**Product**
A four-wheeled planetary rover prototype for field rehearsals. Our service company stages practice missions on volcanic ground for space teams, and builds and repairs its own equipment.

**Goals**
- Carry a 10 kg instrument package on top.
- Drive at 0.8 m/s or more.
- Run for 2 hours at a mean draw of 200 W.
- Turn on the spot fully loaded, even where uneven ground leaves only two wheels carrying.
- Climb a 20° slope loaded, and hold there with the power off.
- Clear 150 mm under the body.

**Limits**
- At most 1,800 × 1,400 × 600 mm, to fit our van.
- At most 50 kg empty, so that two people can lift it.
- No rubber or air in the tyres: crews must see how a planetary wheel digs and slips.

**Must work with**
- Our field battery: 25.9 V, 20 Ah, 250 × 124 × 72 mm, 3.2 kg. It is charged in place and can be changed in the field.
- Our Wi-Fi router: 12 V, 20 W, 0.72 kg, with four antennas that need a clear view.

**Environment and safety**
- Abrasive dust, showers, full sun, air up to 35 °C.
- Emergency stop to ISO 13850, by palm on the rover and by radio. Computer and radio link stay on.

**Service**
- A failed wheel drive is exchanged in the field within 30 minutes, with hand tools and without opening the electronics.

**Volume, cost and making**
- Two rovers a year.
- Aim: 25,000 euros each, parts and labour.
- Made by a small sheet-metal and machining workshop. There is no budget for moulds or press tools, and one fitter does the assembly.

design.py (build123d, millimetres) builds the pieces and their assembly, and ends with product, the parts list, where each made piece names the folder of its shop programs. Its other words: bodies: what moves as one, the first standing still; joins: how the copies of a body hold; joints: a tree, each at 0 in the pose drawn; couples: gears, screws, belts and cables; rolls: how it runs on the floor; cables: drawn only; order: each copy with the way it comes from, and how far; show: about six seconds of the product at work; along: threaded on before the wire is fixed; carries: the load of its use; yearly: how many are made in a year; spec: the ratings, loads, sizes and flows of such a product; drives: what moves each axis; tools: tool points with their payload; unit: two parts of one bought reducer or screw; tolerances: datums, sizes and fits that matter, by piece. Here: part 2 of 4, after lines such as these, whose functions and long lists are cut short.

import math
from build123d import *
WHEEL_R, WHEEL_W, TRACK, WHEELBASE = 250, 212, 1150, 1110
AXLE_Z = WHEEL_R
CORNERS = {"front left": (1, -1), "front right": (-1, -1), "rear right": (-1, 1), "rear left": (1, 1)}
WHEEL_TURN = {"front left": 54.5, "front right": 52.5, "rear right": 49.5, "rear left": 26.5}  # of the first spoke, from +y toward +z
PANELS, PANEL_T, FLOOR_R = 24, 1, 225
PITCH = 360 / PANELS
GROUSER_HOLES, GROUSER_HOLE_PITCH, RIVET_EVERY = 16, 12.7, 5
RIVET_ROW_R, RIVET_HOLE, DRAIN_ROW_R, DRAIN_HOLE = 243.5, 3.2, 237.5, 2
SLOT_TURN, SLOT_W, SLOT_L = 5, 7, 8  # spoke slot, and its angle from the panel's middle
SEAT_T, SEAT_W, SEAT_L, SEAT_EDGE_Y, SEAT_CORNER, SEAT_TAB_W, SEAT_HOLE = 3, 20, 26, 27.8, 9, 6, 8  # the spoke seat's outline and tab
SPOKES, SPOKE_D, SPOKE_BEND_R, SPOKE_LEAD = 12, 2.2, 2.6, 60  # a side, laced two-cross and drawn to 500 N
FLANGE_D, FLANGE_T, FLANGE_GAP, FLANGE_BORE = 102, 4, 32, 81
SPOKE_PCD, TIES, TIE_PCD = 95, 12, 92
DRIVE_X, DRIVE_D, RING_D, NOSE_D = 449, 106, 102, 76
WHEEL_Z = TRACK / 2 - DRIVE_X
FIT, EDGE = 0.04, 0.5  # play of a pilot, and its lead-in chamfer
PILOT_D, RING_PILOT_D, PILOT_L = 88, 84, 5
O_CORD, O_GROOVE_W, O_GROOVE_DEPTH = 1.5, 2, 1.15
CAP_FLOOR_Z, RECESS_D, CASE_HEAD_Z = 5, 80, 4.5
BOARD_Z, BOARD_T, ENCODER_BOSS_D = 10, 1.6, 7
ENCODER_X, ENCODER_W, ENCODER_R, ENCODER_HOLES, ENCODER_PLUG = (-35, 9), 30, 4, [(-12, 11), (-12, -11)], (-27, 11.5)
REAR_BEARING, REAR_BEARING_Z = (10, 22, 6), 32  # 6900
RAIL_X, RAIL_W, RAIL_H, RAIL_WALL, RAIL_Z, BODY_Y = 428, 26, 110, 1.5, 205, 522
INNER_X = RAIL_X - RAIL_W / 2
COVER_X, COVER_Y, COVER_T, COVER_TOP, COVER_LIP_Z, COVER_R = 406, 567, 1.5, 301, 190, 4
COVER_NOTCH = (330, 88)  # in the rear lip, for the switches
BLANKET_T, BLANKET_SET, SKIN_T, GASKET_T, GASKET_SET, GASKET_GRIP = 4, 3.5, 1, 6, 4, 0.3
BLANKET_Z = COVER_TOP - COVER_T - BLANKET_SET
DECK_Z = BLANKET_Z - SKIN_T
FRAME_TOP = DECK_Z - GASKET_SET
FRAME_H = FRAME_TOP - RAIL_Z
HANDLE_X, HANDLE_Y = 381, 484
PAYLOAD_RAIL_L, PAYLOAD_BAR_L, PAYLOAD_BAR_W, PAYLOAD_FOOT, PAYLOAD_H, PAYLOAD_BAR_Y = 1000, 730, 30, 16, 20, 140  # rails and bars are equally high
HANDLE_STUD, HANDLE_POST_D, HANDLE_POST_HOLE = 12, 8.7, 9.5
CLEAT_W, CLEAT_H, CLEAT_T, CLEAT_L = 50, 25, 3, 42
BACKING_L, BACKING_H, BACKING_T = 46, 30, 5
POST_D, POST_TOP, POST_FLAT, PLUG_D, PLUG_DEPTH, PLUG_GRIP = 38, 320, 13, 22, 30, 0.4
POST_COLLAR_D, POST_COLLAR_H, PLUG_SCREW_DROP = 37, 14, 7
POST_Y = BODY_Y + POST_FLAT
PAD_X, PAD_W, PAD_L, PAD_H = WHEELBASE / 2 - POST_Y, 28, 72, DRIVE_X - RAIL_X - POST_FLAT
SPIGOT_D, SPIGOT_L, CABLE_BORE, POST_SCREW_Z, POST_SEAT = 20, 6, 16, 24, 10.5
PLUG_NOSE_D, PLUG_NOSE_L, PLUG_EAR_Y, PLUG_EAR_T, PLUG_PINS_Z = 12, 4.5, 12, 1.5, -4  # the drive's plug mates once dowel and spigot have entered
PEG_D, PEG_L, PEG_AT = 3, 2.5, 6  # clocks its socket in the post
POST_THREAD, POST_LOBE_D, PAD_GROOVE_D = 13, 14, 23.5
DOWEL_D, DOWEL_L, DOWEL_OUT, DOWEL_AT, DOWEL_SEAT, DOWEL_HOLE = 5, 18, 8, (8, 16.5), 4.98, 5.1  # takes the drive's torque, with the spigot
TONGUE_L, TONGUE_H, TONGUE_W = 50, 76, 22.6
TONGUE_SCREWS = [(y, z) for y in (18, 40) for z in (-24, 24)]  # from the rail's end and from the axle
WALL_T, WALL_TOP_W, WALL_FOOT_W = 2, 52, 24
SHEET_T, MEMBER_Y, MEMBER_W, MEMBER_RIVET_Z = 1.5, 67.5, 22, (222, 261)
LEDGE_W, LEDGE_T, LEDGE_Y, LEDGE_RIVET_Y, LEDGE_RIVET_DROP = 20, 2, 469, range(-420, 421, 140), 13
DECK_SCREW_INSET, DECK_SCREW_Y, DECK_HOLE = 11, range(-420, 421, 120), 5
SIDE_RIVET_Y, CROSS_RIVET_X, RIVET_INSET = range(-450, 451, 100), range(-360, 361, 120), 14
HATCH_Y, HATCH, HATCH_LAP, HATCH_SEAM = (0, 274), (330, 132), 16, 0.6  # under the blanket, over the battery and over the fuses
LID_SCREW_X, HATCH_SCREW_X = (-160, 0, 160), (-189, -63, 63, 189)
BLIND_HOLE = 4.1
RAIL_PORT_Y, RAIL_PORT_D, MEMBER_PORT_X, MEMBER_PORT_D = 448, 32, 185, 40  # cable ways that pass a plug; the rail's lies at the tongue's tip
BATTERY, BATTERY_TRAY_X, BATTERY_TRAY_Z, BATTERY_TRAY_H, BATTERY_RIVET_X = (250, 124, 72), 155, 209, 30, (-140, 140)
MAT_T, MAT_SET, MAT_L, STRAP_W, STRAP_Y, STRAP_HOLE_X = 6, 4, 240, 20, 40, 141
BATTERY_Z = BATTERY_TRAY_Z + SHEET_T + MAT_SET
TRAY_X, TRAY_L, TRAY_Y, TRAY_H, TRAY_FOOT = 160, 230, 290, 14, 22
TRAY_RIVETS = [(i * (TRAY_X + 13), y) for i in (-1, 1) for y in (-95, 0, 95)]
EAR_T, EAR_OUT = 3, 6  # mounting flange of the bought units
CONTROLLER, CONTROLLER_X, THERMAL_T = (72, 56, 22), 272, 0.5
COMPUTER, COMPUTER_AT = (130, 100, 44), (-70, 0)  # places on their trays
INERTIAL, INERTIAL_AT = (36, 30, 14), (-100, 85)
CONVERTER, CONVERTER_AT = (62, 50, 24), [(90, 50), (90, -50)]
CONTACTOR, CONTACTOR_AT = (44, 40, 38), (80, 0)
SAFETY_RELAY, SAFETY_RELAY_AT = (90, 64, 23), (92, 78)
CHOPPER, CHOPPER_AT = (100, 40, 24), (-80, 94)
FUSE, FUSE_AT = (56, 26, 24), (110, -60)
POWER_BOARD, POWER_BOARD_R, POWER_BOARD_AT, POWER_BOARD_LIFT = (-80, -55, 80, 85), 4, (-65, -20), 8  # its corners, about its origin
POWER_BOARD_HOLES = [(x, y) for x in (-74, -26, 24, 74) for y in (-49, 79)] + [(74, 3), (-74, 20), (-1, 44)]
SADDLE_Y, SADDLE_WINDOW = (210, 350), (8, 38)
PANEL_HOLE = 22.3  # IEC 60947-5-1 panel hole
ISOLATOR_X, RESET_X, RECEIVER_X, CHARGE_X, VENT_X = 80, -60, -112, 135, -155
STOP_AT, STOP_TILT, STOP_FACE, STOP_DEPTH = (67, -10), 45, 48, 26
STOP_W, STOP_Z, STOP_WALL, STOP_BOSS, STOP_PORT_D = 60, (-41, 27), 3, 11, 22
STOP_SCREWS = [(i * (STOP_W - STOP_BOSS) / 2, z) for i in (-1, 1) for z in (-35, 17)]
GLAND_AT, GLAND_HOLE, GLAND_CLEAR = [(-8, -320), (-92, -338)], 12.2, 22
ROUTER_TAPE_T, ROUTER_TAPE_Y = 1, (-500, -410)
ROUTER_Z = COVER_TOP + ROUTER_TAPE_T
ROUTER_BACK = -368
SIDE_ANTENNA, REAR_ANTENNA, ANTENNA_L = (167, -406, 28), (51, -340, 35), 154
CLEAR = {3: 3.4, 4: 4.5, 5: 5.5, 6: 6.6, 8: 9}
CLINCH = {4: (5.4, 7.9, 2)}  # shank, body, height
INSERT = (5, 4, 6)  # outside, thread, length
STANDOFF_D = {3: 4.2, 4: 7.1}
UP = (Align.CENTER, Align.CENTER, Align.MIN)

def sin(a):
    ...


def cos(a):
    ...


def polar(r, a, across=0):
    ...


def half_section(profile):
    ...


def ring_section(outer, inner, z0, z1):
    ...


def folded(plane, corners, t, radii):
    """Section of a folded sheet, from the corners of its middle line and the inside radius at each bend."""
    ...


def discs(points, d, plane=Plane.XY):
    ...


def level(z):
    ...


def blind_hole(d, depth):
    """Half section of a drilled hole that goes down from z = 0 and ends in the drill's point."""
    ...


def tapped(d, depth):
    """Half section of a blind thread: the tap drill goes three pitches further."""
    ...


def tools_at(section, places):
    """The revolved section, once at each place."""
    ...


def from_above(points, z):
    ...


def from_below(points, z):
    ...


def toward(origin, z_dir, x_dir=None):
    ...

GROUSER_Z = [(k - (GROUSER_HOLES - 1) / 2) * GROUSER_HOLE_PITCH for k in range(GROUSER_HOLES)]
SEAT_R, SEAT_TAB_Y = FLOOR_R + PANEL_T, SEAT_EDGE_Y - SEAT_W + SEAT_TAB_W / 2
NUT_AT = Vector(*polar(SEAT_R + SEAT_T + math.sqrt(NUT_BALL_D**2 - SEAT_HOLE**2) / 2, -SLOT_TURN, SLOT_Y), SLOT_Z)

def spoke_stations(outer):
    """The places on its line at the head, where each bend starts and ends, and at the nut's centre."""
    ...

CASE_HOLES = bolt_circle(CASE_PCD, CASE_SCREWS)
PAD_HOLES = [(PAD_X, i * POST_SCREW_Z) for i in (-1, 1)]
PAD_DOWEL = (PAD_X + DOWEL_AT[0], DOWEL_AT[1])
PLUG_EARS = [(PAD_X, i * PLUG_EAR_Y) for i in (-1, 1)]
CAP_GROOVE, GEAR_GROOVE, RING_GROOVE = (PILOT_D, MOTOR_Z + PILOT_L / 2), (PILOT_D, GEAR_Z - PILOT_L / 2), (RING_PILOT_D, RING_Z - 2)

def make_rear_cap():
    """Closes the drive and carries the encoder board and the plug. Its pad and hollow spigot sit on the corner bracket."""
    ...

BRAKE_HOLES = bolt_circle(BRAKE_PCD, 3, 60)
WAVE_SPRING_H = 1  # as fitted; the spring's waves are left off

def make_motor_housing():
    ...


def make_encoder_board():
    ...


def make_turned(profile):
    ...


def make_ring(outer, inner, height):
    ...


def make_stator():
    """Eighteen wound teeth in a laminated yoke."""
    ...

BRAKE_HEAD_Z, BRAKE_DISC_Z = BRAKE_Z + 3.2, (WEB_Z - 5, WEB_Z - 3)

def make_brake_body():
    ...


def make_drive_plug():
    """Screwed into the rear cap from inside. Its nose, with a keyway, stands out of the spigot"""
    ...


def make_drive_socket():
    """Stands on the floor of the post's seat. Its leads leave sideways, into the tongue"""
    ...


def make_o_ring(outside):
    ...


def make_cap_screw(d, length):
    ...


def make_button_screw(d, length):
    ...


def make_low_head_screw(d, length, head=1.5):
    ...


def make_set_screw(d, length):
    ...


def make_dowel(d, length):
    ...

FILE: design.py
def make_blind_rivet(grip):
    return make_turned([(0, -1), (1.8, -1), (1.8, 1.3), (5, 1.1), (8, 0.3), (8, 0), (4, 0), (4, -grip), (5.6, -grip), (5.6, -grip - 1.5), (4, -grip - 3), (0, -grip - 3)])


def make_clinch_nut(d):
    shank, body, high = CLINCH[d]
    return make_turned([(d, -0.9), (shank, -0.9), (shank, 0), (body, 0), (body, high), (d, high)])


# ================================================================ body
BRACKET_Z = (RAIL_Z - AXLE_Z, POST_TOP - AXLE_Z)
TONGUE_X = RAIL_WALL - RAIL_W / 2
POST_HEAD_D, PULL_RING_STUD, PULL_RING_THREAD, SPIGOT_SEAT_DEPTH = 14, 9, 10.5, 24


def make_bracket(hand):
    """A round post, origin at axle height. The drive sits on its +x flat; the tongue goes into the rail, along hand x y.
    The drive's socket sits where two bores meet."""
    bottom, top = BRACKET_Z
    with BuildPart() as bracket:
        with BuildSketch(level(bottom)):
            Circle(POST_D / 2)
            with Locations((POST_FLAT + POST_D / 2, 0), (0, hand * (POST_FLAT + POST_D / 2))):
                Rectangle(POST_D, POST_D, mode=Mode.SUBTRACT)
        extrude(amount=top - bottom)
        revolve(ring_section(POST_D + 1, POST_COLLAR_D, top - POST_COLLAR_H, top), Axis.Z, mode=Mode.SUBTRACT)
        with Locations((TONGUE_X + TONGUE_W / 2, hand * (POST_FLAT + TONGUE_L / 2), 0)):
            Box(TONGUE_W, TONGUE_L, TONGUE_H)
        chamfer(bracket.faces().sort_by(Axis.Y)[-1 if hand > 0 else 0].edges(), 1)
        seat = half_section([(0, 0), (SPIGOT_D + 2 * EDGE, 0), (SPIGOT_D, -EDGE), (SPIGOT_D, -SPIGOT_SEAT_DEPTH), (0, -SPIGOT_SEAT_DEPTH)])
        add(tools_at(seat, [toward((POST_FLAT, 0, 0), (1, 0, 0))]), mode=Mode.SUBTRACT)
        add(tools_at(blind_hole(CABLE_BORE + 1, POST_FLAT + TONGUE_L - 2), [toward((0, hand * (POST_FLAT + TONGUE_L), 0), (0, hand, 0))]), mode=Mode.SUBTRACT)
        add(tools_at(blind_hole(DOWEL_HOLE, DOWEL_OUT + 1), [toward((POST_FLAT, hand * DOWEL_AT[0], hand * DOWEL_AT[1]), (1, 0, 0))]), mode=Mode.SUBTRACT)
        add(tools_at(blind_hole(PEG_D + 0.1, PEG_L + 0.5), [toward((POST_FLAT - SPIGOT_SEAT_DEPTH, hand * PEG_AT, 0), (1, 0, 0))]), mode=Mode.SUBTRACT)
        screws = [(0, i * POST_SCREW_Z) for i in (-1, 1)]
        extrude(discs(screws, CLEAR[8], Plane.YZ) + discs([(hand * (POST_FLAT + y), z) for y, z in TONGUE_SCREWS], 6, Plane.YZ), POST_D, both=True, mode=Mode.SUBTRACT)
        extrude(discs(screws, POST_HEAD_D, Plane.YZ.offset(-POST_SEAT)), -POST_D, mode=Mode.SUBTRACT)
        extrude(discs([(0, 0)], PLUG_D, level(top)), -PLUG_DEPTH, mode=Mode.SUBTRACT)
        extrude(discs([(0, top - PLUG_SCREW_DROP)], 4, Plane.YZ), -POST_D, mode=Mode.SUBTRACT)
        add(tools_at(tapped(6, PULL_RING_THREAD), from_below([(0, 0)], bottom)), mode=Mode.SUBTRACT)
    return bracket.part


def make_left_bracket():
    return make_bracket(1)


def make_right_bracket():
    return make_bracket(-1)


MEMBER_RIVET_Y = MEMBER_Y + RIVET_INSET
LEDGE_RIVET_Z = FRAME_TOP - LEDGE_RIVET_DROP
# Holes in the rail's inner wall: y, z, diameter
RAIL_HOLES = ([(i * (BODY_Y - y), AXLE_Z + z, CLEAR[6]) for i in (-1, 1) for y, z in TONGUE_SCREWS] + [(i * RAIL_PORT_Y, AXLE_Z, RAIL_PORT_D) for i in (-1, 1)]
              + [(i * MEMBER_RIVET_Y, z, BLIND_HOLE) for i in (-1, 1) for z in MEMBER_RIVET_Z] + [(y, LEDGE_RIVET_Z, BLIND_HOLE) for y in LEDGE_RIVET_Y])


def make_side_rail():
    with BuildPart() as rail:
        with BuildSketch(Plane.XZ):
            with Locations((0, RAIL_H / 2)):
                RectangleRounded(RAIL_W, RAIL_H, 2)
                RectangleRounded(RAIL_W - 2 * RAIL_WALL, RAIL_H - 2 * RAIL_WALL, 2 - RAIL_WALL, mode=Mode.SUBTRACT)
        extrude(amount=BODY_Y, both=True)
        extrude([f for y, z, d in RAIL_HOLES for f in discs([(y, z - RAIL_Z)], d, Plane.YZ)], -RAIL_W, mode=Mode.SUBTRACT)
        extrude(discs([(0, y) for y in SIDE_RIVET_Y], BLIND_HOLE), 2 * RAIL_WALL, mode=Mode.SUBTRACT)
    return rail.part


def channel(t, height, top_w, foot_w, length):
    """Section of a cross channel: web on y = 0 to t, flanges toward +y."""
    return folded(Plane.YZ.offset(-length / 2), [(foot_w, t / 2), (t / 2, t / 2), (t / 2, height - t / 2), (top_w, height - t / 2)], t, t)


def end_tabs(t, width, z):
    """Section of its web with both end tabs."""
    x = INNER_X - t / 2
    return folded(level(z), [(-x, width), (-x, t / 2), (x, t / 2), (x, width)], t, t)


WALL_SWITCHES = [ISOLATOR_X, RESET_X, RECEIVER_X, CHARGE_X]
HANDLE_INSET, WALL_RELIEF = BODY_Y - HANDLE_Y, 3 * WALL_T


def make_end_wall(units):
    t, length = WALL_T, 2 * (INNER_X - WALL_RELIEF)
    with BuildPart() as wall:
        extrude(channel(t, FRAME_H, WALL_TOP_W, WALL_FOOT_W, length), length, dir=(1, 0, 0))
        extrude(end_tabs(t, TONGUE_L, WALL_RELIEF), FRAME_H - 2 * WALL_RELIEF, dir=(0, 0, 1))
        extrude(discs([(y, AXLE_Z - RAIL_Z + z) for y, z in TONGUE_SCREWS], CLEAR[6], Plane.YZ), INNER_X, both=True, mode=Mode.SUBTRACT)
        extrude(discs([(x, RIVET_INSET) for x in CROSS_RIVET_X], BLIND_HOLE), t, mode=Mode.SUBTRACT)
        extrude(discs([(i * HANDLE_X, HANDLE_INSET) for i in (-1, 1)], HANDLE_POST_HOLE, level(FRAME_H))
                + discs([(x, RIVET_INSET) for x in CROSS_RIVET_X], STANDOFF_D[4], level(FRAME_H)), -t, mode=Mode.SUBTRACT)
        for x, z, d in units:
            extrude(discs([(-x, AXLE_Z - RAIL_Z + z)], d, Plane.XZ), -t, mode=Mode.SUBTRACT)
    return wall.part


def make_front_wall():
    return make_end_wall([])


def make_rear_wall():
    return make_end_wall([*((x, 0, PANEL_HOLE) for x in WALL_SWITCHES), (VENT_X, 0, GLAND_HOLE), (0, 0, STOP_PORT_D), *((x, z, CLEAR[4]) for x, z in STOP_SCREWS)])


STOP_PLANE = Plane((0, *STOP_AT), x_dir=(0, sin(STOP_TILT), -cos(STOP_TILT)), z_dir=(0, cos(STOP_TILT), sin(STOP_TILT)))


def make_stop_housing():
    """Open toward the wall, y = 0. Two cheeks under its face keep the button's nut from turning"""
    (bottom, top), t = STOP_Z, STOP_WALL
    low, high = (STOP_PLANE.from_local_coords((i * STOP_FACE / 2, 0)) for i in (1, -1))
    with BuildPart() as housing:
        with BuildSketch(Plane.YZ):
            Polygon((0, bottom), (low.Y - (low.Z - bottom), bottom), (low.Y, low.Z), (high.Y, high.Z), (0, top), align=None)
        extrude(amount=STOP_W / 2, both=True)
        outer = housing.part
        offset(amount=-t, openings=housing.faces().sort_by(Axis.Y)[0], kind=Kind.INTERSECTION)
        with BuildSketch(Plane.XZ), Locations(*STOP_SCREWS):  # bosses
            Rectangle(STOP_BOSS, STOP_BOSS + 2 * t)
        extrude(amount=-STOP_BOSS)
        with BuildSketch(STOP_PLANE):  # cheeks
            Rectangle(PANEL_NUT_AF / 2, STOP_W)
            Rectangle(PANEL_NUT_AF, PANEL_NUT_AF + 0.6, mode=Mode.SUBTRACT)
        extrude(amount=-t - PANEL_NUT_H)
        add(outer.fillet(t, [e for e in outer.edges() if e.center().Y > 1]), mode=Mode.INTERSECT)
        extrude(discs([(0, 0)], PANEL_HOLE, STOP_PLANE), -t, mode=Mode.SUBTRACT)
        extrude(discs(STOP_SCREWS, INSERT[0], Plane.XZ), -INSERT[2] - 1.5, mode=Mode.SUBTRACT)
    return housing.part


CLEAT_Y, CLEAT_Z = (TONGUE_SCREWS[0][0] + TONGUE_SCREWS[-1][0]) / 2, FRAME_TOP - WALL_T
CLEAT_POSTS = [(INNER_X - WALL_T - HANDLE_X, i * (HANDLE_INSET - CLEAT_Y)) for i in (-1, 1)]
CLEAT_SCREWS = [(y - CLEAT_Y, CLEAT_Z - AXLE_Z - z) for y, z in TONGUE_SCREWS if z > 0]


def make_handle_cleat():
    # An angle under the wall's flange leads a T-handle's pull into the bracket screws. With two holes for the post it fits either hand
    t = CLEAT_T
    with BuildPart() as cleat:
        with BuildSketch(Plane.XZ):
            Polygon((0, 0), (CLEAT_W, 0), (CLEAT_W, t), (t, t), (t, CLEAT_H), (0, CLEAT_H), align=None)
        extrude(amount=CLEAT_L / 2, both=True)
        extrude(discs(CLEAT_POSTS, HANDLE_POST_D) + discs(CLEAT_SCREWS, CLEAR[6], Plane.YZ), t, mode=Mode.SUBTRACT)
    return cleat.part


BACKING_SCREWS = [(y - CLEAT_Y, 0) for y, z in TONGUE_SCREWS if z < 0]


def make_backing_plate():
    # A flat bar spreads the pull of a bracket's two lower screws over the wall's tab, up to its bend. It fits either hand
    with BuildPart() as plate:
        with BuildSketch():
            Rectangle(BACKING_L, BACKING_H)
        extrude(amount=BACKING_T)
        extrude(discs(BACKING_SCREWS, CLEAR[6]), BACKING_T, mode=Mode.SUBTRACT)
    return plate.part


def ears(size, at=(0, 0), four=False):
    """The mounting holes of a bought unit."""
    ys = (8 - size[1] / 2, size[1] / 2 - 8) if four else (0,)
    return [(at[0] + i * (size[0] / 2 + EAR_OUT), at[1] + y) for i in (-1, 1) for y in ys]


CONTROLLER_HOLES = [p for i in (-1, 1) for p in ears(CONTROLLER, (i * CONTROLLER_X, AXLE_Z - RAIL_Z))]
BATTERY_RIVET_Z = BATTERY_TRAY_Z + BATTERY_TRAY_H - 9


def make_cross_member():
    # One on each side of the battery, where it carries the deck by its hatch frame and cools two controllers
    t, length = SHEET_T, 2 * (INNER_X - LEDGE_W - 1)
    with BuildPart() as member:
        extrude(channel(t, FRAME_H - WALL_T, MEMBER_W, MEMBER_W, length), length, dir=(1, 0, 0))
        extrude(end_tabs(t, MEMBER_W, 4 * t), FRAME_H - LEDGE_W - 1 - 4 * t, dir=(0, 0, 1))
        extrude(discs([(RIVET_INSET, z - RAIL_Z) for z in MEMBER_RIVET_Z], BLIND_HOLE, Plane.YZ), INNER_X, both=True, mode=Mode.SUBTRACT)
        extrude(discs([(x, RIVET_INSET) for x in CROSS_RIVET_X], BLIND_HOLE), t, mode=Mode.SUBTRACT)
        extrude(discs([(i * MEMBER_PORT_X, AXLE_Z - RAIL_Z) for i in (-1, 1)], MEMBER_PORT_D, Plane.XZ) + discs(CONTROLLER_HOLES, CLINCH[4][0], Plane.XZ)
                + discs([(x, BATTERY_RIVET_Z - RAIL_Z) for x in BATTERY_RIVET_X], BLIND_HOLE, Plane.XZ), -t, mode=Mode.SUBTRACT)
    return member.part


def make_deck_ledge():
    # Equal angle along y
    w, t = LEDGE_W, LEDGE_T
    with BuildPart() as ledge:
        with BuildSketch(Plane.XZ):
            Polygon((0, 0), (w, 0), (w, t), (t, t), (t, w), (0, w), align=None)
        extrude(amount=LEDGE_Y, both=True)
        extrude(discs([(y, LEDGE_RIVET_DROP) for y in LEDGE_RIVET_Y], BLIND_HOLE, Plane.YZ) + discs([(DECK_SCREW_INSET, y) for y in DECK_SCREW_Y], STANDOFF_D[4]), t, mode=Mode.SUBTRACT)
    return ledge.part


FLOOR_SIDE = [(i * RAIL_X, y) for i in (-1, 1) for y in SIDE_RIVET_Y]
FLOOR_WALL = [(x, i * (BODY_Y - RIVET_INSET)) for i in (-1, 1) for x in CROSS_RIVET_X]
FLOOR_MEMBER = [(x, i * MEMBER_RIVET_Y) for i in (-1, 1) for x in CROSS_RIVET_X]
FLOOR_TRAY = [(x, i * TRAY_Y + y) for i in (-1, 1) for x, y in TRAY_RIVETS]
LEDGE_SCREWS = [(i * (INNER_X - DECK_SCREW_INSET), y) for i in (1, -1) for y in DECK_SCREW_Y]
DECK_SCREWS = LEDGE_SCREWS + FLOOR_WALL
HANDLES = [(i * HANDLE_X, j * HANDLE_Y) for i, j in CORNERS.values()]
HATCHES = [(0, y) for y in HATCH_Y]
LID_SCREWS = [(x, j * (HATCH[1] + HATCH_LAP) / 2) for j in (-1, 1) for x in LID_SCREW_X]
HATCH_SCREWS = [(x, j * (HATCH[1] + 3 * HATCH_LAP) / 2) for j in (-1, 1) for x in HATCH_SCREW_X] + [(i * HATCH_SCREW_X[-1], 0) for i in (-1, 1)]


def hatch_outline(beyond):
    """Length, width and corner radius of an outline so far beyond a hatch's opening."""
    return HATCH[0] + 2 * beyond, HATCH[1] + 2 * beyond, 5


def make_floor():
    with BuildPart() as floor:
        with BuildSketch():
            RectangleRounded(2 * RAIL_X + RAIL_W - 6, 2 * BODY_Y, 3)
            with Locations(*FLOOR_SIDE, *FLOOR_WALL, *FLOOR_MEMBER, *FLOOR_TRAY):
                Circle(BLIND_HOLE / 2, mode=Mode.SUBTRACT)
        extrude(amount=SKIN_T)
    return floor.part


def make_deck():
    # Screwed down on standoffs, which set the gasket's squeeze
    with BuildPart() as deck:
        with BuildSketch():
            RectangleRounded(2 * INNER_X - 2, 2 * BODY_Y, 3)
            with Locations(*HATCHES):
                RectangleRounded(*hatch_outline(HATCH_LAP + HATCH_SEAM), mode=Mode.SUBTRACT)
                with Locations(*HATCH_SCREWS):
                    Circle(DECK_HOLE / 2, mode=Mode.SUBTRACT)
        extrude(amount=SKIN_T)
        extrude(discs(DECK_SCREWS, DECK_HOLE) + discs(HANDLES, HANDLE_POST_HOLE + 0.5) + discs(GLAND_AT, GLAND_HOLE), SKIN_T, mode=Mode.SUBTRACT)
    return deck.part


def make_deck_gasket():
    # A frame of closed-cell foam on walls and ledges, tight round each standoff and post
    with BuildPart() as gasket:
        with BuildSketch():
            RectangleRounded(2 * INNER_X - 2, 2 * BODY_Y - 8, 3)
            RectangleRounded(2 * (INNER_X - LEDGE_W), 2 * (BODY_Y - WALL_FOOT_W), 3, mode=Mode.SUBTRACT)
            with Locations(*[(i * (HANDLE_X + 5), j * (HANDLE_Y + 5)) for i, j in CORNERS.values()]):
                Rectangle(38, 38)
        extrude(amount=GASKET_T)
        extrude(discs(DECK_SCREWS, STANDOFF_D[4] - GASKET_GRIP) + discs(HANDLES, HANDLE_POST_D - GASKET_GRIP), GASKET_T, mode=Mode.SUBTRACT)
    return gasket.part


def make_hatch_frame():
    # Hangs under the deck on its outer row of standoffs, and carries the lid on the inner row
    with BuildPart() as frame:
        with BuildSketch():
            RectangleRounded(*hatch_outline(2 * HATCH_LAP))
            RectangleRounded(*hatch_outline(0), mode=Mode.SUBTRACT)
            with Locations(*HATCH_SCREWS, *LID_SCREWS):
                Circle(STANDOFF_D[4] / 2, mode=Mode.SUBTRACT)
        extrude(amount=WALL_T)
    return frame.part


def make_hatch_gasket():
    # Lies under the seam between deck and lid, and seals both
    with BuildPart() as gasket:
        with BuildSketch():
            RectangleRounded(*hatch_outline(2 * HATCH_LAP))
            RectangleRounded(*hatch_outline(0), mode=Mode.SUBTRACT)
            with Locations(*HATCH_SCREWS, *LID_SCREWS):
                Circle((STANDOFF_D[4] - GASKET_GRIP) / 2, mode=Mode.SUBTRACT)
        extrude(amount=GASKET_T)
    return gasket.part


def make_hatch_lid():
    with BuildPart() as lid:
        with BuildSketch():
            RectangleRounded(*hatch_outline(HATCH_LAP))
            with Locations(*LID_SCREWS):
                Circle(CLEAR[4] / 2, mode=Mode.SUBTRACT)
        extrude(amount=SHEET_T)
    return lid.part


def make_deck_blanket():
    with BuildPart() as blanket:
        with BuildSketch():
            RectangleRounded(2 * INNER_X - 2, 2 * BODY_Y, 3)
        extrude(amount=BLANKET_T)
        extrude(discs(HANDLES, HANDLE_POST_HOLE) + discs(GLAND_AT, GLAND_CLEAR), BLANKET_T, mode=Mode.SUBTRACT)
    return blanket.part


def make_clear_cover():
    """Lies on the blanket between the rails; both ends are bent down. The router's plugs pass through its two large holes."""
    y, drop = COVER_Y - COVER_T / 2, COVER_TOP - COVER_T - COVER_LIP_Z
    with BuildPart() as cover:
        extrude(folded(Plane.YZ, [(-y, -drop), (-y, COVER_T / 2), (y, COVER_T / 2), (y, -drop)], COVER_T, COVER_R), COVER_X, both=True)
        extrude(discs(HANDLES, HANDLE_POST_D + 2.3) + discs(GLAND_AT, GLAND_CLEAR), COVER_T, mode=Mode.SUBTRACT)
        with BuildSketch(Plane.XZ.offset(-COVER_Y)):
            with Locations((0, -drop)):
                RectangleRounded(COVER_NOTCH[0], 2 * COVER_NOTCH[1], 10)
        extrude(amount=COVER_T, mode=Mode.SUBTRACT)
    return cover.part


STRAP_HOLES = [(i * STRAP_HOLE_X, j * STRAP_Y) for j in (-1, 1) for i in (-1, 1)]


def make_battery_tray():
    t, y = SHEET_T, MEMBER_Y - SHEET_T / 2
    with BuildPart() as tray:
        extrude(folded(Plane.YZ, [(-y, BATTERY_TRAY_H), (-y, t / 2), (y, t / 2), (y, BATTERY_TRAY_H)], t, t), BATTERY_TRAY_X, both=True)
        extrude(discs([(x, BATTERY_RIVET_Z - BATTERY_TRAY_Z) for x in BATTERY_RIVET_X], BLIND_HOLE, Plane.XZ), MEMBER_Y, both=True, mode=Mode.SUBTRACT)
        extrude(discs(STRAP_HOLES, CLINCH[4][0]), t, mode=Mode.SUBTRACT)
    return tray.part


def make_battery_mat():
    with BuildPart() as mat:  # two strips under the battery and one at each side
        with BuildSketch():
            RectangleRounded(MAT_L, STRAP_W, 3)
        extrude(amount=MAT_T)
    return mat.part


def hat(half, height, foot):
    """Section of a hat that stands on z = 0: half its width and its height, both outside."""
    t = SHEET_T
    x, z = half - t / 2, height - t / 2
    return folded(Plane.XZ, [(-half - foot, t / 2), (-x, t / 2), (-x, z), (x, z), (x, t / 2), (half + foot, t / 2)], t, t)


def make_battery_strap():
    with BuildPart() as strap:
        extrude(hat(BATTERY[0] / 2 + SHEET_T + 0.5, MAT_SET + BATTERY[2] + SHEET_T, TRAY_FOOT), STRAP_W / 2, both=True)
        extrude(discs([(i * STRAP_HOLE_X, 0) for i in (-1, 1)], CLEAR[4]), SHEET_T, mode=Mode.SUBTRACT)
    return strap.part


PAYLOAD_RIVET_X, PAYLOAD_RIVET_OUT = PAYLOAD_BAR_L / 2 - 11, (PAYLOAD_BAR_W + PAYLOAD_FOOT) / 2
PAYLOAD_RIVETS = [(i * PAYLOAD_RIVET_X, j * PAYLOAD_BAR_Y + k * PAYLOAD_RIVET_OUT) for i in (1, -1) for j in (-1, 1) for k in (-1, 1)]


def make_payload_rail():
    """A Z whose foot lies on two handle posts and keeps the cover down. The bars lie on its upper flange"""
    t, z = WALL_T, PAYLOAD_H - WALL_T / 2
    with BuildPart() as rail:
        extrude(folded(Plane.XZ, [(12, t / 2), (-13, t / 2), (-13, z), (-39, z)], t, t), PAYLOAD_RAIL_L / 2, both=True)
        extrude(discs([(0, i * HANDLE_Y) for i in (-1, 1)], CLEAR[6]), t, mode=Mode.SUBTRACT)
        extrude(discs([(x - HANDLE_X, y) for x, y in PAYLOAD_RIVETS if x > 0], BLIND_HOLE, level(PAYLOAD_H)), -t, mode=Mode.SUBTRACT)
    return rail.part


def make_payload_bar():
    """The payload is screwed to its row of holes, or strapped round it"""
    with BuildPart() as bar:
        extrude(hat(PAYLOAD_BAR_W / 2, PAYLOAD_H, PAYLOAD_FOOT), PAYLOAD_BAR_L / 2, both=True)
        extrude(discs([(i * PAYLOAD_RIVET_OUT, j * PAYLOAD_RIVET_X) for i in (-1, 1) for j in (-1, 1)], BLIND_HOLE), SHEET_T, mode=Mode.SUBTRACT)
        extrude(discs([(0, y) for y in range(-325, 326, 50)], CLEAR[6], level(PAYLOAD_H)), -SHEET_T, mode=Mode.SUBTRACT)
    return bar.part


COMPUTER_TRAY_NUTS = ears(COMPUTER, COMPUTER_AT, True) + ears(INERTIAL, INERTIAL_AT) + [p for at in CONVERTER_AT for p in ears(CONVERTER, at)]
POWER_TRAY_NUTS = ears(CONTACTOR, CONTACTOR_AT) + ears(FUSE, FUSE_AT) + ears(SAFETY_RELAY, SAFETY_RELAY_AT) + ears(CHOPPER, CHOPPER_AT)
STANDOFFS = [(POWER_BOARD_AT[0] + x, POWER_BOARD_AT[1] + y) for x, y in POWER_BOARD_HOLES]


def make_tray(nuts, standoffs):
    with BuildPart() as tray:
        extrude(hat(TRAY_X, TRAY_H, TRAY_FOOT), TRAY_L / 2, both=True)
        extrude(discs(TRAY_RIVETS, BLIND_HOLE) + discs(nuts, CLINCH[4][0]) + discs(standoffs, STANDOFF_D[3]), TRAY_H, mode=Mode.SUBTRACT)
    return tray.part


def make_computer_tray():
    return make_tray(COMPUTER_TRAY_NUTS, [])


def make_power_tray():
    return make_tray(POWER_TRAY_NUTS, STANDOFFS)


def make_distribution_board():
    x0, y0, x1, y1 = POWER_BOARD
    with BuildPart() as board:
        with BuildSketch():
            with Locations((x0, y0)):
                RectangleRounded(x1 - x0, y1 - y0, POWER_BOARD_R, align=Align.MIN)
            with Locations(*POWER_BOARD_HOLES):
                Circle(1.6, mode=Mode.SUBTRACT)
        extrude(amount=BOARD_T)
    return board.part


# ---------------------------------------------------------------- bought parts of the body
SOCKET_H = 6
CONTROLLER_SOCKETS = {"motor": (20, 0), "brake": (20, -16), "encoder": (20, 16), "supply": (-20, 0), "bus in": (-20, 16), "bus out": (-20, -16), "stop": (0, 0)}
COMPUTER_FACE = Plane.XZ.offset(COMPUTER[1] / 2).shift_origin((0, -COMPUTER[1] / 2, COMPUTER[2] / 2))  # its sockets face forward, where plugs have 120 of room
COMPUTER_SOCKETS = {"usb": (-44, 0), "stop": (-22, 0), "net": (0, 0), "bus": (22, 0), "supply": (44, 0)}
PAIR_SOCKETS = {"in": (16, 0), "out": (-16, 0)}
CONTACTOR_SOCKETS = {"in": (-10, -10), "out": (10, -10), "coil": (-10, 12), "mirror": (10, 12)}
RELAY_SOCKETS = {"board": (-30, -18), "status": (0, -18), "mirror": (30, -18), "radio": (-30, 18), "reset": (0, 18), "button": (30, 18)}


def make_unit(size, sockets, four=False, fins=0, face=None):
    """A cased unit on a mounting flange, with keyed sockets on its lid or on another face."""
    length, width, height = size
    with BuildPart() as unit:
        with BuildSketch():
            RectangleRounded(length + 4 * EAR_OUT, width, 4)
            with Locations(*ears(size, four=four)):
                Circle(CLEAR[4] / 2, mode=Mode.SUBTRACT)
        extrude(amount=EAR_T)
        with BuildSketch():
            RectangleRounded(length, width, 4)
        extrude(amount=height)
        if fins:
            with Locations((-10, -12, height)), GridLocations(0, 7, 1, fins):
                Box(length - 45, 4, 12, mode=Mode.SUBTRACT)
        with BuildSketch(face or level(height)):
            with Locations(*sockets.values()):
                RectangleRounded(13, 10, 1.5)
        extrude(amount=SOCKET_H)
    return unit.part


def make_thermal_pad():
    with BuildPart() as pad:
        with BuildSketch():
            RectangleRounded(CONTROLLER[0] + 4 * EAR_OUT, CONTROLLER[1], 4)
            with Locations(*ears(CONTROLLER)):
                Circle(CLEAR[4] / 2, mode=Mode.SUBTRACT)
        extrude(amount=THERMAL_T)
    return pad.part


def make_battery():
    with BuildPart() as battery:
        Box(*BATTERY, align=UP)
        fillet(battery.edges(), 4)
        with Locations((BATTERY[0] / 2, 0, AXLE_Z - BATTERY_Z)):  # socket
            Box(2 * SOCKET_H, 14, 30)
    return battery.part


# Panel units: z = 0 is the wall's outer face, +z points out. Each has an M22 x 1.5 neck.
NECK_L, UNIT_DEPTH, PANEL_NUT_AF, PANEL_NUT_H, BUTTON_BODY_D = 12, 42, 27, 5, 21


def make_stop_button():
    return make_turned([(0, -STOP_DEPTH), (BUTTON_BODY_D, -STOP_DEPTH), (BUTTON_BODY_D, -NECK_L), (22, -NECK_L), (22, 0), (30, 0), (30, 8), (20, 8), (20, 18), (40, 18), (40, 26), (30, 32), (0, 33)])


def make_reset_button():
    return make_turned([(0, -UNIT_DEPTH), (BUTTON_BODY_D, -UNIT_DEPTH), (BUTTON_BODY_D, -NECK_L), (22, -NECK_L), (22, 0), (29, 0), (29, 10, 1), (22, 10), (22, 14, 1), (0, 14)])


def make_charge_socket():
    return make_turned([(0, -UNIT_DEPTH), (18, -UNIT_DEPTH), (18, -NECK_L), (22, -NECK_L), (22, 0), (28, 0), (28, 10, 1), (0, 10)])


def make_isolator():
    with BuildPart() as switch:
        revolve(half_section([(0, -UNIT_DEPTH), (46, -UNIT_DEPTH, 3), (46, -WALL_T), (22, -WALL_T), (22, NECK_L), (12, NECK_L), (12, NECK_L + 4), (0, NECK_L + 4)]), Axis.Z)
        with Locations((0, 0, NECK_L + 4)):  # key
            Box(20, 5, 16, align=UP)
    return switch.part


def make_stop_receiver():
    with BuildPart() as receiver:
        revolve(half_section([(0, -WALL_T), (22, -WALL_T), (22, NECK_L), (16, NECK_L), (13, 36, 2), (0, 36)]), Axis.Z)  # neck and antenna
        with Locations((0, 0, -UNIT_DEPTH)):
            Box(60, 44, UNIT_DEPTH - WALL_T, align=UP)
    return receiver.part


def make_nut(d, across, height):
    with BuildPart() as nut:
        with BuildSketch():
            RegularPolygon(across / 2, 6, major_radius=False)
            Circle(d / 2, mode=Mode.SUBTRACT)
        extrude(amount=height)
    return nut.part


GLAND_H = 22


def make_gland():
    with BuildPart() as gland:
        revolve(half_section([(6, -8), (12, -8), (12, 5.5), (16.7, 5.5), (16.7, 16), (12, GLAND_H), (6, GLAND_H)]), Axis.Z)
        with BuildSketch():
            RegularPolygon(7.5, 6, major_radius=False)
            Circle(3, mode=Mode.SUBTRACT)
        extrude(amount=3.5)
    return gland.part


def make_vent():
    with BuildPart() as vent:
        revolve(half_section([(5, -10), (12, -10), (12, 3), (15, 3), (15, 6, 1), (0, 6), (0, 2), (5, 2)]), Axis.Z)
        with BuildSketch():
            RegularPolygon(8, 6, major_radius=False)
            Circle(6, mode=Mode.SUBTRACT)
        extrude(amount=3)
    return vent.part


def make_corner_seal():
    """Fills the bend relief in a wall's corner, and the gap from there along its tab and flange"""
    w, t = WALL_RELIEF, WALL_T
    with BuildPart() as bead:
        with BuildSketch():
            Polygon((0, 0), (w, 0), (w, t), (t, t), (t, w), (0, w), align=None)
        extrude(amount=BODY_Y - LEDGE_Y)
        Box(w, w, w, align=Align.MIN)
    return bead.part


HANDLE_POST_L, HANDLE_POST_FLOOR = COVER_TOP - CLEAT_Z + CLEAT_T, 1.5  # the payload rails seat on the posts, so that the cover is free to grow in the sun

def make_handle_post():
    """Its head takes the pull. The undercut into which the cleat's metal is clinched is left off"""
    return make_turned([(0, -1), (11, -1), (11, 0), (HANDLE_POST_D, 0), (HANDLE_POST_D, HANDLE_POST_L), (6, HANDLE_POST_L), (6, HANDLE_POST_FLOOR), (0, HANDLE_POST_FLOOR)])


def make_grommet(hole, t=SHEET_T):
    lip = hole + 4
    return make_turned([(hole - 5, -1.5), (lip, -1.5), (lip, 0), (hole, 0), (hole, t), (lip, t), (lip, t + 1.5), (hole - 5, t + 1.5)])


def make_wire_saddle():
    (width, height), middle = SADDLE_WINDOW, AXLE_Z - RAIL_Z
    with BuildPart() as saddle:  # its hinged top is drawn shut
        Box(25, 25, 2, align=UP)
        with BuildSketch(Plane.XZ.offset(-2.5)):
            Rectangle(5, middle, align=(Align.CENTER, Align.MIN))
            with Locations((0, middle)):
                RectangleRounded(width + 4, height + 4, 4)
                RectangleRounded(width, height, 2, mode=Mode.SUBTRACT)
        extrude(amount=5)
    return saddle.part


def make_t_handle():
    with BuildPart() as handle:
        revolve(half_section([(0, -HANDLE_STUD), (6, -HANDLE_STUD, 0.6), (6, 0), (16, 0), (16, 2), (11, 3), (11, 26), (0, 26)]), Axis.Z)
        with BuildSketch(Plane.XZ):
            Polygon((-25, 22), (-6, 23), (6, 23), (25, 22), (25, 27), (6, 32), (-6, 32), (-25, 27), align=None)
        extrude(amount=4, both=True)
    return handle.part


def make_post_plug():
    return make_turned([(PLUG_D - 4, -12), (PLUG_D + PLUG_GRIP, -12, 1), (PLUG_D + PLUG_GRIP, 0), (30, 0), (30, 1.5, 0.8), (0, 1.5), (0, -1), (PLUG_D - 4, -1)])


def make_pull_ring():
    with BuildPart() as ring:
        revolve(half_section([(0, -PULL_RING_STUD), (6, -PULL_RING_STUD, 0.6), (6, 0), (10, 0), (10, 3.5, 1), (0, 3.5)]), Axis.Z)
        with Locations((0, 0, 11.5)):
            Torus(10, 0.9, rotation=(90, 0, 0))
    return ring.part


def both_sides(points):
    return [(i * x, y, z) for x, y, z in points for i in ((-1, 1) if x else (1,))]


SMA_D, SMA_L = 6.35, 6  # RP-SMA, 1/4-36
ANTENNAS = [(i * x, y, z) for x, y, z in (SIDE_ANTENNA, REAR_ANTENNA) for i in (-1, 1)]
ROUTER_PORTS_X, ROUTER_PORT_Z = (-30, GLAND_AT[1][0]), 34  # supply jack and RJ45


def make_router():
    """A faceted wedge: a pointed brow over two vented toes, and a sunken, crowned panel on top."""
    back = ROUTER_BACK
    nose, brow, cheek, hip, heel = (0, -588, 20), (135, -553, 27), (126, -552, 32), (150, -402, 40), (141, -398, 45)
    rim, panel = [(0, -556, 30), (83, -519, 37), (121, back - 6, 50)], [(0, -543, 22), (74, -512, 27), (110, back - 2, 41)]
    with BuildPart() as router:
        ConvexPolyhedron(both_sides([(0, -586, 15), (133, -551, 19), (148, -402, 19), (138, back - 10, 19), (118, back, 15), (0, -560, 20), (128, -546, 24), (146, -402, 36),
                                     (118, back, 41), *panel, (0, -450, 42), (0, back, 53), (55, back, 50)]), align=None)
        ConvexPolyhedron(both_sides([(0, -560, 17), (128, -545, 22), (144, -402, 22), (116, back, 22), (0, -540, 0), (116, -530, 0), (130, -402, 0), (110, back, 0)]), align=None)
        for i in (-1, 1):
            front = [nose, brow, cheek, *rim[:2], (0, -541, 21), (72, -510, 25), (0, -585, 16), (132, -550, 20)]
            flank = [brow, cheek, hip, heel, (139, back - 10, 45), *rim[1:], (72, -510, 25), (107, back - 3, 39), (132, -550, 20), (147, -402, 30), (137, back - 11, 30)]
            toe = [(137, -574, 0), (77, -580, 0), (134, -553, 25), (48, -562, 17), (77, -535, 0), (139, -548, 0), (139, -515, 22), (60, -520, 20)]
            for corners in (front, flank, toe):
                ConvexPolyhedron([(i * x, y, z) for x, y, z in corners], align=None)
            with BuildSketch(Plane.XZ.offset(585)):  # vent slots
                for k in range(7):
                    with Locations((i * (128 - 7.5 * k), 2.5)):
                        Rectangle(4, 18 - 2 * k, align=(Align.CENTER, Align.MIN))
                for k in range(4, 9):  # a second row, over a slanting bar
                    with Locations((i * (128 - 7.5 * k), 16.5)):
                        Rectangle(4, 2 * k - 6, align=(Align.CENTER, Align.MAX))
            extrude(amount=-34, mode=Mode.SUBTRACT)
        with BuildSketch(level(28)), Locations((69, -544), (87, -543)):  # windows of the lamps
            Rectangle(20, 3, rotation=38)
        extrude(amount=12, mode=Mode.SUBTRACT)
        for x, y, z in ANTENNAS:  # sockets with their knuckles
            way = Vector(math.copysign(1, x), 0, 0) if abs(x) > 100 else Vector(0, 1, 0)
            extrude(discs([(0, 0)], 10, Plane((x, y, z - 7), z_dir=way)), -36)
            with Locations((x, y, z - 14)):
                Cylinder(6.5, 14, align=UP)
                Cylinder(SMA_D / 2, 14 + SMA_L, align=UP)
        with Locations(*[(x, back, ROUTER_PORT_Z) for x in ROUTER_PORTS_X]):
            Box(12, 2 * SOCKET_H, 9)
    return router.part


def make_antenna():
    """A tapered blade with a slanted tip."""
    with BuildPart() as antenna:
        Cylinder(6.5, 14, align=UP)
        ConvexPolyhedron(both_sides([(3.5, -9, 12), (6, -4, 12), (5, 10, 16), (2.5, -13, ANTENNA_L - 7), (4, -10, ANTENNA_L - 5), (3, -1, ANTENNA_L)]), align=None)
        Cylinder(SMA_D / 2, SMA_L + 1, align=UP, mode=Mode.SUBTRACT)
    return antenna.part


def make_router_tape():
    with BuildPart() as tape:
        Box(200, 25, ROUTER_TAPE_T, align=UP)
    return tape.part


# ================================================================ places
DRIVES = [toward((i * DRIVE_X, j * WHEELBASE / 2, AXLE_Z), (i, 0, 0), (0, -j, 0)) for i, j in CORNERS.values()]
DRUMS = [toward((i * TRACK / 2, j * WHEELBASE / 2, AXLE_Z), (1, 0, 0), (0, 1, 0)) * Rot(0, 0, WHEEL_TURN[name]) for name, (i, j) in CORNERS.items()]
HUBS = [drum * Rot(0 if i > 0 else 180, 0, 0) * Pos(0, 0, -WHEEL_Z) for drum, (i, _) in zip(DRUMS, CORNERS.values())]
POSTS = [Pos(i * RAIL_X, j * POST_Y, AXLE_Z) * Rot(0, 0, 90 - 90 * i) for i, j in CORNERS.values()]
CONTROLLERS = [toward((i * CONTROLLER_X, j * (MEMBER_Y + SHEET_T), AXLE_Z), (0, j, 0), (i, 0, 0)) for i, j in CORNERS.values()]
SIDES = [Rot(0, 0, 0), Rot(0, 0, 180)]
SADDLES = [Pos(i * (CONTROLLER_X + CONTROLLER_SOCKETS["motor"][0]), j * y, RAIL_Z) for i, j in CORNERS.values() for y in SADDLE_Y]
COMPUTER_TRAY, POWER_TRAY = Pos(0, -TRAY_Y, RAIL_Z), Pos(0, TRAY_Y, RAIL_Z)
POWER_BOARD_Z = TRAY_H - SHEET_T + POWER_BOARD_LIFT

PANEL_PLACES = [Rot(0, 0, k * PITCH - SLOT_TURN) for k in range(PANELS)]
GROUSER_PLACES = [panel * Rot(0, 0, PITCH / 2) for panel in PANEL_PLACES]
RIVET_PLACES = [grouser * toward((RIVET_ROW_R, 2 * PANEL_T, z), (0, 1, 0)) for grouser in GROUSER_PLACES for z in GROUSER_Z[::RIVET_EVERY]]
SEAT_PLACES = [panel * toward((SEAT_R + SEAT_T / 2, 0, 0), (side, 0, 0), (0, 1, 0)) for side in (-1, 1) for panel in PANEL_PLACES[::PANELS // SPOKES]]
FLANGE_PLACES = [Rot(turn, 0, 0) * Pos(0, 0, FLANGE_GAP / 2) for turn in (0, 180)]


def spoke_places(outer):
    """Outer spokes lead, inner spokes trail."""
    hole = Vector(*polar(SPOKE_PCD / 2, SPOKE_LEAD if outer else -SPOKE_LEAD), 0)
    way = Vector(NUT_AT.X, NUT_AT.Y, 0) - hole
    head = FLANGE_GAP / 2 + (0 if outer else FLANGE_T)
    return [Rot(0, 0, (2 * k + outer) * 360 / SPOKES) * toward(hole + Vector(0, 0, side * head), (0, 0, side if outer else -side), tuple(way))
            for side in (1, -1) for k in range(SPOKES // 2)]


NUT_PLACES = [place * spoke_stations(outer)[-1] for outer in (True, False) for place in spoke_places(outer)]


def each(frames, places=(Location(),)):
    return [frame * place for frame in frames for place in places]


def along(frames, z):
    return each(frames, [Pos(0, 0, z)])


def on_tray(tray, at):
    return tray * Pos(*at, TRAY_H)


def on_hatches(points, z):
    return each(from_above(HATCHES, z), from_above(points, 0))


def on_rear_wall(x, z=0):
    return toward((x, BODY_Y + z, AXLE_Z), (0, 1, 0), (1, 0, 0))


def on_rail(points, thickness):
    """Places on what lies against the rails' inner walls, facing inboard."""
    return each(SIDES, [toward((INNER_X - thickness, y, z), (-1, 0, 0)) for y, z in points])


FLOOR_Z, GASKET_Z = RAIL_Z - SKIN_T, FRAME_TOP - 0.6 * (GASKET_T - GASKET_SET)
WALLS = [Pos(0, -BODY_Y, RAIL_Z), Pos(0, BODY_Y, RAIL_Z) * Rot(0, 0, 180)]
MEMBERS = each(SIDES, [Pos(0, MEMBER_Y, RAIL_Z)])
CLEATS = [toward((i * (INNER_X - WALL_T), j * (BODY_Y - CLEAT_Y), CLEAT_Z), (0, 0, -1), (-i, 0, 0)) for i, j in CORNERS.values()]
BACKINGS = [toward((i * (INNER_X - WALL_T), j * (BODY_Y - CLEAT_Y), AXLE_Z + TONGUE_SCREWS[0][1]), (-i, 0, 0), (0, 1, 0)) for i, j in CORNERS.values()]
CORNER_SEALS = [toward((i * INNER_X, j * BODY_Y, z), (0, -j, 0), (-i, 0, 0) if i * j * up < 0 else (0, 0, up)) for i, j in CORNERS.values() for z, up in ((RAIL_Z, 1), (FRAME_TOP, -1))]
BATTERY_MATS = ([Pos(0, i * STRAP_Y, BATTERY_TRAY_Z + SHEET_T) for i in (-1, 1)]
                + [toward((0, i * (MEMBER_Y - SHEET_T), BATTERY_TRAY_Z + BATTERY_TRAY_H - STRAP_W / 2 - 1), (0, -i, 0), (1, 0, 0)) for i in (-1, 1)])
STOP_HOUSING = Pos(0, BODY_Y, AXLE_Z)
STOP_BUTTON, STOP_FIXINGS = STOP_HOUSING * STOP_PLANE.location, [STOP_HOUSING * toward((x, 0, z), (0, -1, 0)) for x, z in STOP_SCREWS]
PANEL_NUTS = [on_rear_wall(ISOLATOR_X), on_rear_wall(RECEIVER_X), *(on_rear_wall(x, -WALL_T - PANEL_NUT_H) for x in (RESET_X, CHARGE_X)), STOP_BUTTON * Pos(0, 0, -STOP_WALL - PANEL_NUT_H)]
TRAY_UNITS = [(COMPUTER_TRAY, COMPUTER_TRAY_NUTS), (POWER_TRAY, POWER_TRAY_NUTS)]

if __name__ == "__main__":
    def put(piece, places):
        return [place * piece for place in places]

    assembly = Compound(children=[
        Pos(0, 0, FLOOR_Z) * make_floor(),  # Floor-1
        *put(make_side_rail(), each(SIDES, [Pos(RAIL_X, 0, RAIL_Z)])),  # Side rail
        WALLS[0] * make_front_wall(),  # Front wall-1
        WALLS[1] * make_rear_wall(),  # Rear wall-1
        *put(make_cross_member(), MEMBERS),  # Cross member
        *put(make_deck_ledge(), each(SIDES, [Pos(INNER_X, 0, FRAME_TOP) * Rot(0, 180, 0)])),  # Deck ledge
        *put(make_blind_rivet(SKIN_T + SHEET_T), from_below(FLOOR_SIDE + FLOOR_MEMBER + FLOOR_TRAY, FLOOR_Z)),  # Floor rivet
        *put(make_blind_rivet(SKIN_T + WALL_T), from_below(FLOOR_WALL, FLOOR_Z)),  # Wall rivet
        *put(make_blind_rivet(SHEET_T + RAIL_WALL), on_rail([(i * MEMBER_RIVET_Y, z) for i in (-1, 1) for z in MEMBER_RIVET_Z], SHEET_T)),  # Rail rivet
        *put(make_blind_rivet(LEDGE_T + RAIL_WALL), on_rail([(y, LEDGE_RIVET_Z) for y in LEDGE_RIVET_Y], LEDGE_T)),  # Ledge rivet
        *put(make_corner_seal(), CORNER_SEALS),  # Corner seal
        *put(make_grommet(RAIL_PORT_D), each(SIDES, [toward((INNER_X, i * RAIL_PORT_Y, AXLE_Z), (1, 0, 0)) for i in (-1, 1)])),  # Rail grommet
        *put(make_grommet(MEMBER_PORT_D), each(SIDES, [toward((i * MEMBER_PORT_X, MEMBER_Y, AXLE_Z), (0, 1, 0)) for i in (-1, 1)])),  # Member grommet
        *put(make_handle_cleat(), CLEATS),  # Handle cleat
        *put(make_backing_plate(), BACKINGS),  # Backing plate
        *put(make_handle_post(), from_above(HANDLES, CLEAT_Z - CLEAT_T)),  # Handle post
        *put(make_ring(STANDOFF_D[4], 4, WALL_T + GASKET_SET), from_above(DECK_SCREWS, FRAME_TOP - WALL_T) + on_hatches(HATCH_SCREWS + LID_SCREWS, FRAME_TOP - WALL_T)),  # Deck standoff
        *put(make_clinch_nut(4), each(MEMBERS, [toward((x, 0, z), (0, -1, 0)) for x, z in CONTROLLER_HOLES])),  # Member nut
        *put(make_left_bracket(), POSTS[0::2]),  # Left bracket
        *put(make_right_bracket(), POSTS[1::2]),  # Right bracket
        *put(make_cap_screw(6, 20), [toward((i * (INNER_X - WALL_T - (CLEAT_T if z > 0 else BACKING_T)), j * (BODY_Y - y), AXLE_Z + z), (-i, 0, 0)) for i, j in CORNERS.values() for y, z in TONGUE_SCREWS]),  # Bracket screw, thread lock
        *put(make_post_plug(), along(POSTS, BRACKET_Z[1])),  # Post plug
        *put(make_set_screw(4, 8), each(POSTS, [toward((-POST_D / 2, 0, BRACKET_Z[1] - PLUG_SCREW_DROP), (-1, 0, 0))])),  # Collar screw, thread lock
        *put(make_drive_socket(), each(DRIVES, [Pos(PAD_X, 0, -PAD_H - SPIGOT_SEAT_DEPTH)])),  # Drive socket
        *put(make_pull_ring(), each(POSTS, [Pos(0, 0, BRACKET_Z[0]) * Rot(180, 0, -50)])),  # Pull ring, thread lock
        Pos(0, 0, GASKET_Z) * make_deck_gasket(),  # Deck gasket-1
        Pos(0, 0, DECK_Z) * make_deck(),  # Deck-1
        *put(make_low_head_screw(4, 6), from_above(DECK_SCREWS, BLANKET_Z) + on_hatches(HATCH_SCREWS, BLANKET_Z)),  # Deck screw, thread lock
        *put(make_hatch_frame(), from_above(HATCHES, FRAME_TOP - WALL_T)),  # Hatch frame
        *put(make_hatch_gasket(), from_above(HATCHES, GASKET_Z)),  # Hatch gasket
        *put(make_hatch_lid(), from_above(HATCHES, DECK_Z)),  # Hatch lid
        *put(make_low_head_screw(4, 6, 1), on_hatches(LID_SCREWS, DECK_Z + SHEET_T)),  # Lid screw, nylon patch
        Pos(0, 0, BLANKET_Z) * make_deck_blanket(),  # Deck blanket-1
        Pos(0, 0, BLANKET_Z + BLANKET_SET) * make_clear_cover(),  # Clear cover-1
        *put(make_payload_rail(), each(SIDES, [Pos(HANDLE_X, 0, COVER_TOP)])),  # Payload rail
        *put(make_payload_bar(), [Pos(0, i * PAYLOAD_BAR_Y, COVER_TOP + PAYLOAD_H) * Rot(0, 0, 90) for i in (-1, 1)]),  # Payload bar
        *put(make_blind_rivet(SHEET_T + WALL_T), from_above(PAYLOAD_RIVETS, COVER_TOP + PAYLOAD_H + SHEET_T)),  # Payload rivet
        *put(make_t_handle(), from_above(HANDLES, COVER_TOP + WALL_T)),  # T-handle
        *put(make_gland(), from_above(GLAND_AT, BLANKET_Z)),  # Deck gland
        on_rear_wall(VENT_X) * make_vent(),  # Breather vent-1
        *put(make_nut(12, 15, 5), [*from_below(GLAND_AT, DECK_Z), on_rear_wall(VENT_X, -WALL_T - 5)]),  # Gland nut
        *put(make_router_tape(), from_above([(0, y) for y in ROUTER_TAPE_Y], COVER_TOP)),  # Router tape
        Pos(0, 0, ROUTER_Z) * make_router(),  # Router-1
        *put(make_antenna(), [Pos(x, y, ROUTER_Z + z) * Rot(0, 0, 0 if abs(x) > 100 else -90) for x, y, z in ANTENNAS]),  # Antenna

        Pos(0, 0, BATTERY_TRAY_Z) * make_battery_tray(),  # Battery tray-1
        *put(make_blind_rivet(2 * SHEET_T), each(SIDES, [toward((x, MEMBER_Y - SHEET_T, BATTERY_RIVET_Z), (0, -1, 0)) for x in BATTERY_RIVET_X])),  # Tray rivet
        *put(make_clinch_nut(4), from_below(STRAP_HOLES, BATTERY_TRAY_Z)),  # Strap nut
        *put(make_battery_mat(), BATTERY_MATS),  # Battery mat
        Pos(0, 0, BATTERY_Z) * make_battery(),  # Battery-1
        *put(make_battery_strap(), from_above([(0, -STRAP_Y), (0, STRAP_Y)], BATTERY_TRAY_Z + SHEET_T)),  # Battery strap
        *put(make_cap_screw(4, 6), from_above(STRAP_HOLES, BATTERY_TRAY_Z + 2 * SHEET_T)),  # Strap screw, thread lock
        COMPUTER_TRAY * make_computer_tray(),  # Computer tray-1
        POWER_TRAY * make_power_tray(),  # Power tray-1
        *put(make_clinch_nut(4), [tray * place for tray, nuts in TRAY_UNITS for place in from_below(nuts, TRAY_H - SHEET_T)]),  # Tray nut
        *put(make_cap_screw(4, 8), [tray * place for tray, nuts in TRAY_UNITS for place in from_above(nuts, TRAY_H + EAR_T)]),  # Unit screw, thread lock
        on_tray(COMPUTER_TRAY, COMPUTER_AT) * make_unit(COMPUTER, COMPUTER_SOCKETS, True, 7, COMPUTER_FACE),  # Computer-1
        on_tray(COMPUTER_TRAY, INERTIAL_AT) * make_unit(INERTIAL, {"usb": (0, 0)}),  # Inertial unit-1
        *put(make_unit(CONVERTER, PAIR_SOCKETS), [on_tray(COMPUTER_TRAY, at) for at in CONVERTER_AT]),  # DC converter
        on_tray(POWER_TRAY, CONTACTOR_AT) * make_unit(CONTACTOR, CONTACTOR_SOCKETS),  # Contactor-1
        on_tray(POWER_TRAY, SAFETY_RELAY_AT) * make_unit(SAFETY_RELAY, RELAY_SOCKETS),  # Safety relay-1
        on_tray(POWER_TRAY, CHOPPER_AT) * make_unit(CHOPPER, {"rail": (0, 0)}),  # Brake chopper-1
        on_tray(POWER_TRAY, FUSE_AT) * make_unit(FUSE, PAIR_SOCKETS),  # Main fuse-1
        *put(make_ring(STANDOFF_D[3], 3, POWER_BOARD_LIFT), each([POWER_TRAY], from_above(STANDOFFS, TRAY_H - SHEET_T))),  # Board standoff
        POWER_TRAY * Pos(*POWER_BOARD_AT, POWER_BOARD_Z) * make_distribution_board(),  # Distribution board-1
        *put(make_button_screw(3, 6), each([POWER_TRAY], from_above(STANDOFFS, POWER_BOARD_Z + BOARD_T))),  # Board screw, thread lock
        *put(make_thermal_pad(), CONTROLLERS),  # Thermal pad
        *put(make_unit(CONTROLLER, CONTROLLER_SOCKETS), along(CONTROLLERS, THERMAL_T)),  # Servo controller
        *put(make_cap_screw(4, 8), each(CONTROLLERS, from_above(ears(CONTROLLER), THERMAL_T + EAR_T))),  # Controller screw, thread lock
        *put(make_wire_saddle(), SADDLES),  # Wire saddle
        on_rear_wall(ISOLATOR_X) * make_isolator(),  # Isolator switch-1
        on_rear_wall(RECEIVER_X) * make_stop_receiver(),  # Stop receiver-1
        on_rear_wall(RESET_X) * make_reset_button(),  # Reset button-1
        on_rear_wall(CHARGE_X) * make_charge_socket(),  # Charge socket-1
        on_rear_wall(0, -WALL_T) * make_grommet(STOP_PORT_D, WALL_T),  # Wall grommet-1
        STOP_HOUSING * make_stop_housing(),  # Stop housing-1
        *put(make_ring(*INSERT[:2], -INSERT[2]), STOP_FIXINGS),  # Stop housing insert
        *put(make_cap_screw(4, 8), along(STOP_FIXINGS, WALL_T)),  # Stop housing screw, thread lock
        STOP_BUTTON * make_stop_button(),  # Emergency stop button-1
        *put(make_nut(22, PANEL_NUT_AF, PANEL_NUT_H), PANEL_NUTS),  # Panel nut

        *put(make_cap_screw(8, 35), each(DRIVES, from_below(PAD_HOLES, RAIL_X - POST_SEAT - DRIVE_X))),  # Post screw, thread lock
        *put(make_rear_cap(), DRIVES),  # Rear cap
        *put(make_drive_plug(), each(DRIVES, [Pos(PAD_X, 0)])),  # Drive plug
        *put(make_button_screw(3, 6), each(DRIVES, from_above(PLUG_EARS, CAP_FLOOR_Z + PLUG_EAR_T))),  # Plug screw, thread lock
        *put(make_o_ring(PAD_GROOVE_D + O_CORD), each(DRIVES, [Pos(PAD_X, 0, O_GROOVE_DEPTH / 2 - PAD_H)])),  # Pad O-ring
        *put(make_dowel(DOWEL_D, DOWEL_L), each(DRIVES, [Pos(*PAD_DOWEL, -PAD_H - DOWEL_OUT)])),  # Pad dowel
        *put(make_cap_screw(4, 65), each(DRIVES, from_below(CASE_HOLES, CASE_HEAD_Z))),  # Case screw, thread lock
        *put(make_o_ring(PILOT_D), each(DRIVES, [Pos(0, 0, z) for _, z in (CAP_GROOVE, GEAR_GROOVE)])),  # Housing O-ring
        *put(make_encoder_board(), along(DRIVES, BOARD_Z)),  # Encoder board
        *put(make_button_screw(3, 6), each(DRIVES, from_above(ENCODER_HOLES, BOARD_Z + BOARD_T))),  # Encoder screw, thread lock
        *put(make_motor_housing(), DRIVES),  # Motor housing
        *put(make_stator(), DRIVES),  # Motor stator
        *put(make_brake_body(), DRIVES),  # Brake body
        *put(make_cap_screw(3, 16), each(DRIVES, from_below(BRAKE_HOLES, BRAKE_HEAD_Z))),  # Brake screw, thread lock
        *put(make_ring(REAR_BEARING[1] - 0.2, 18.5, WAVE_SPRING_H), along(DRIVES, REAR_BEARING_Z - WAVE_SPRING_H)),  # Wave spring
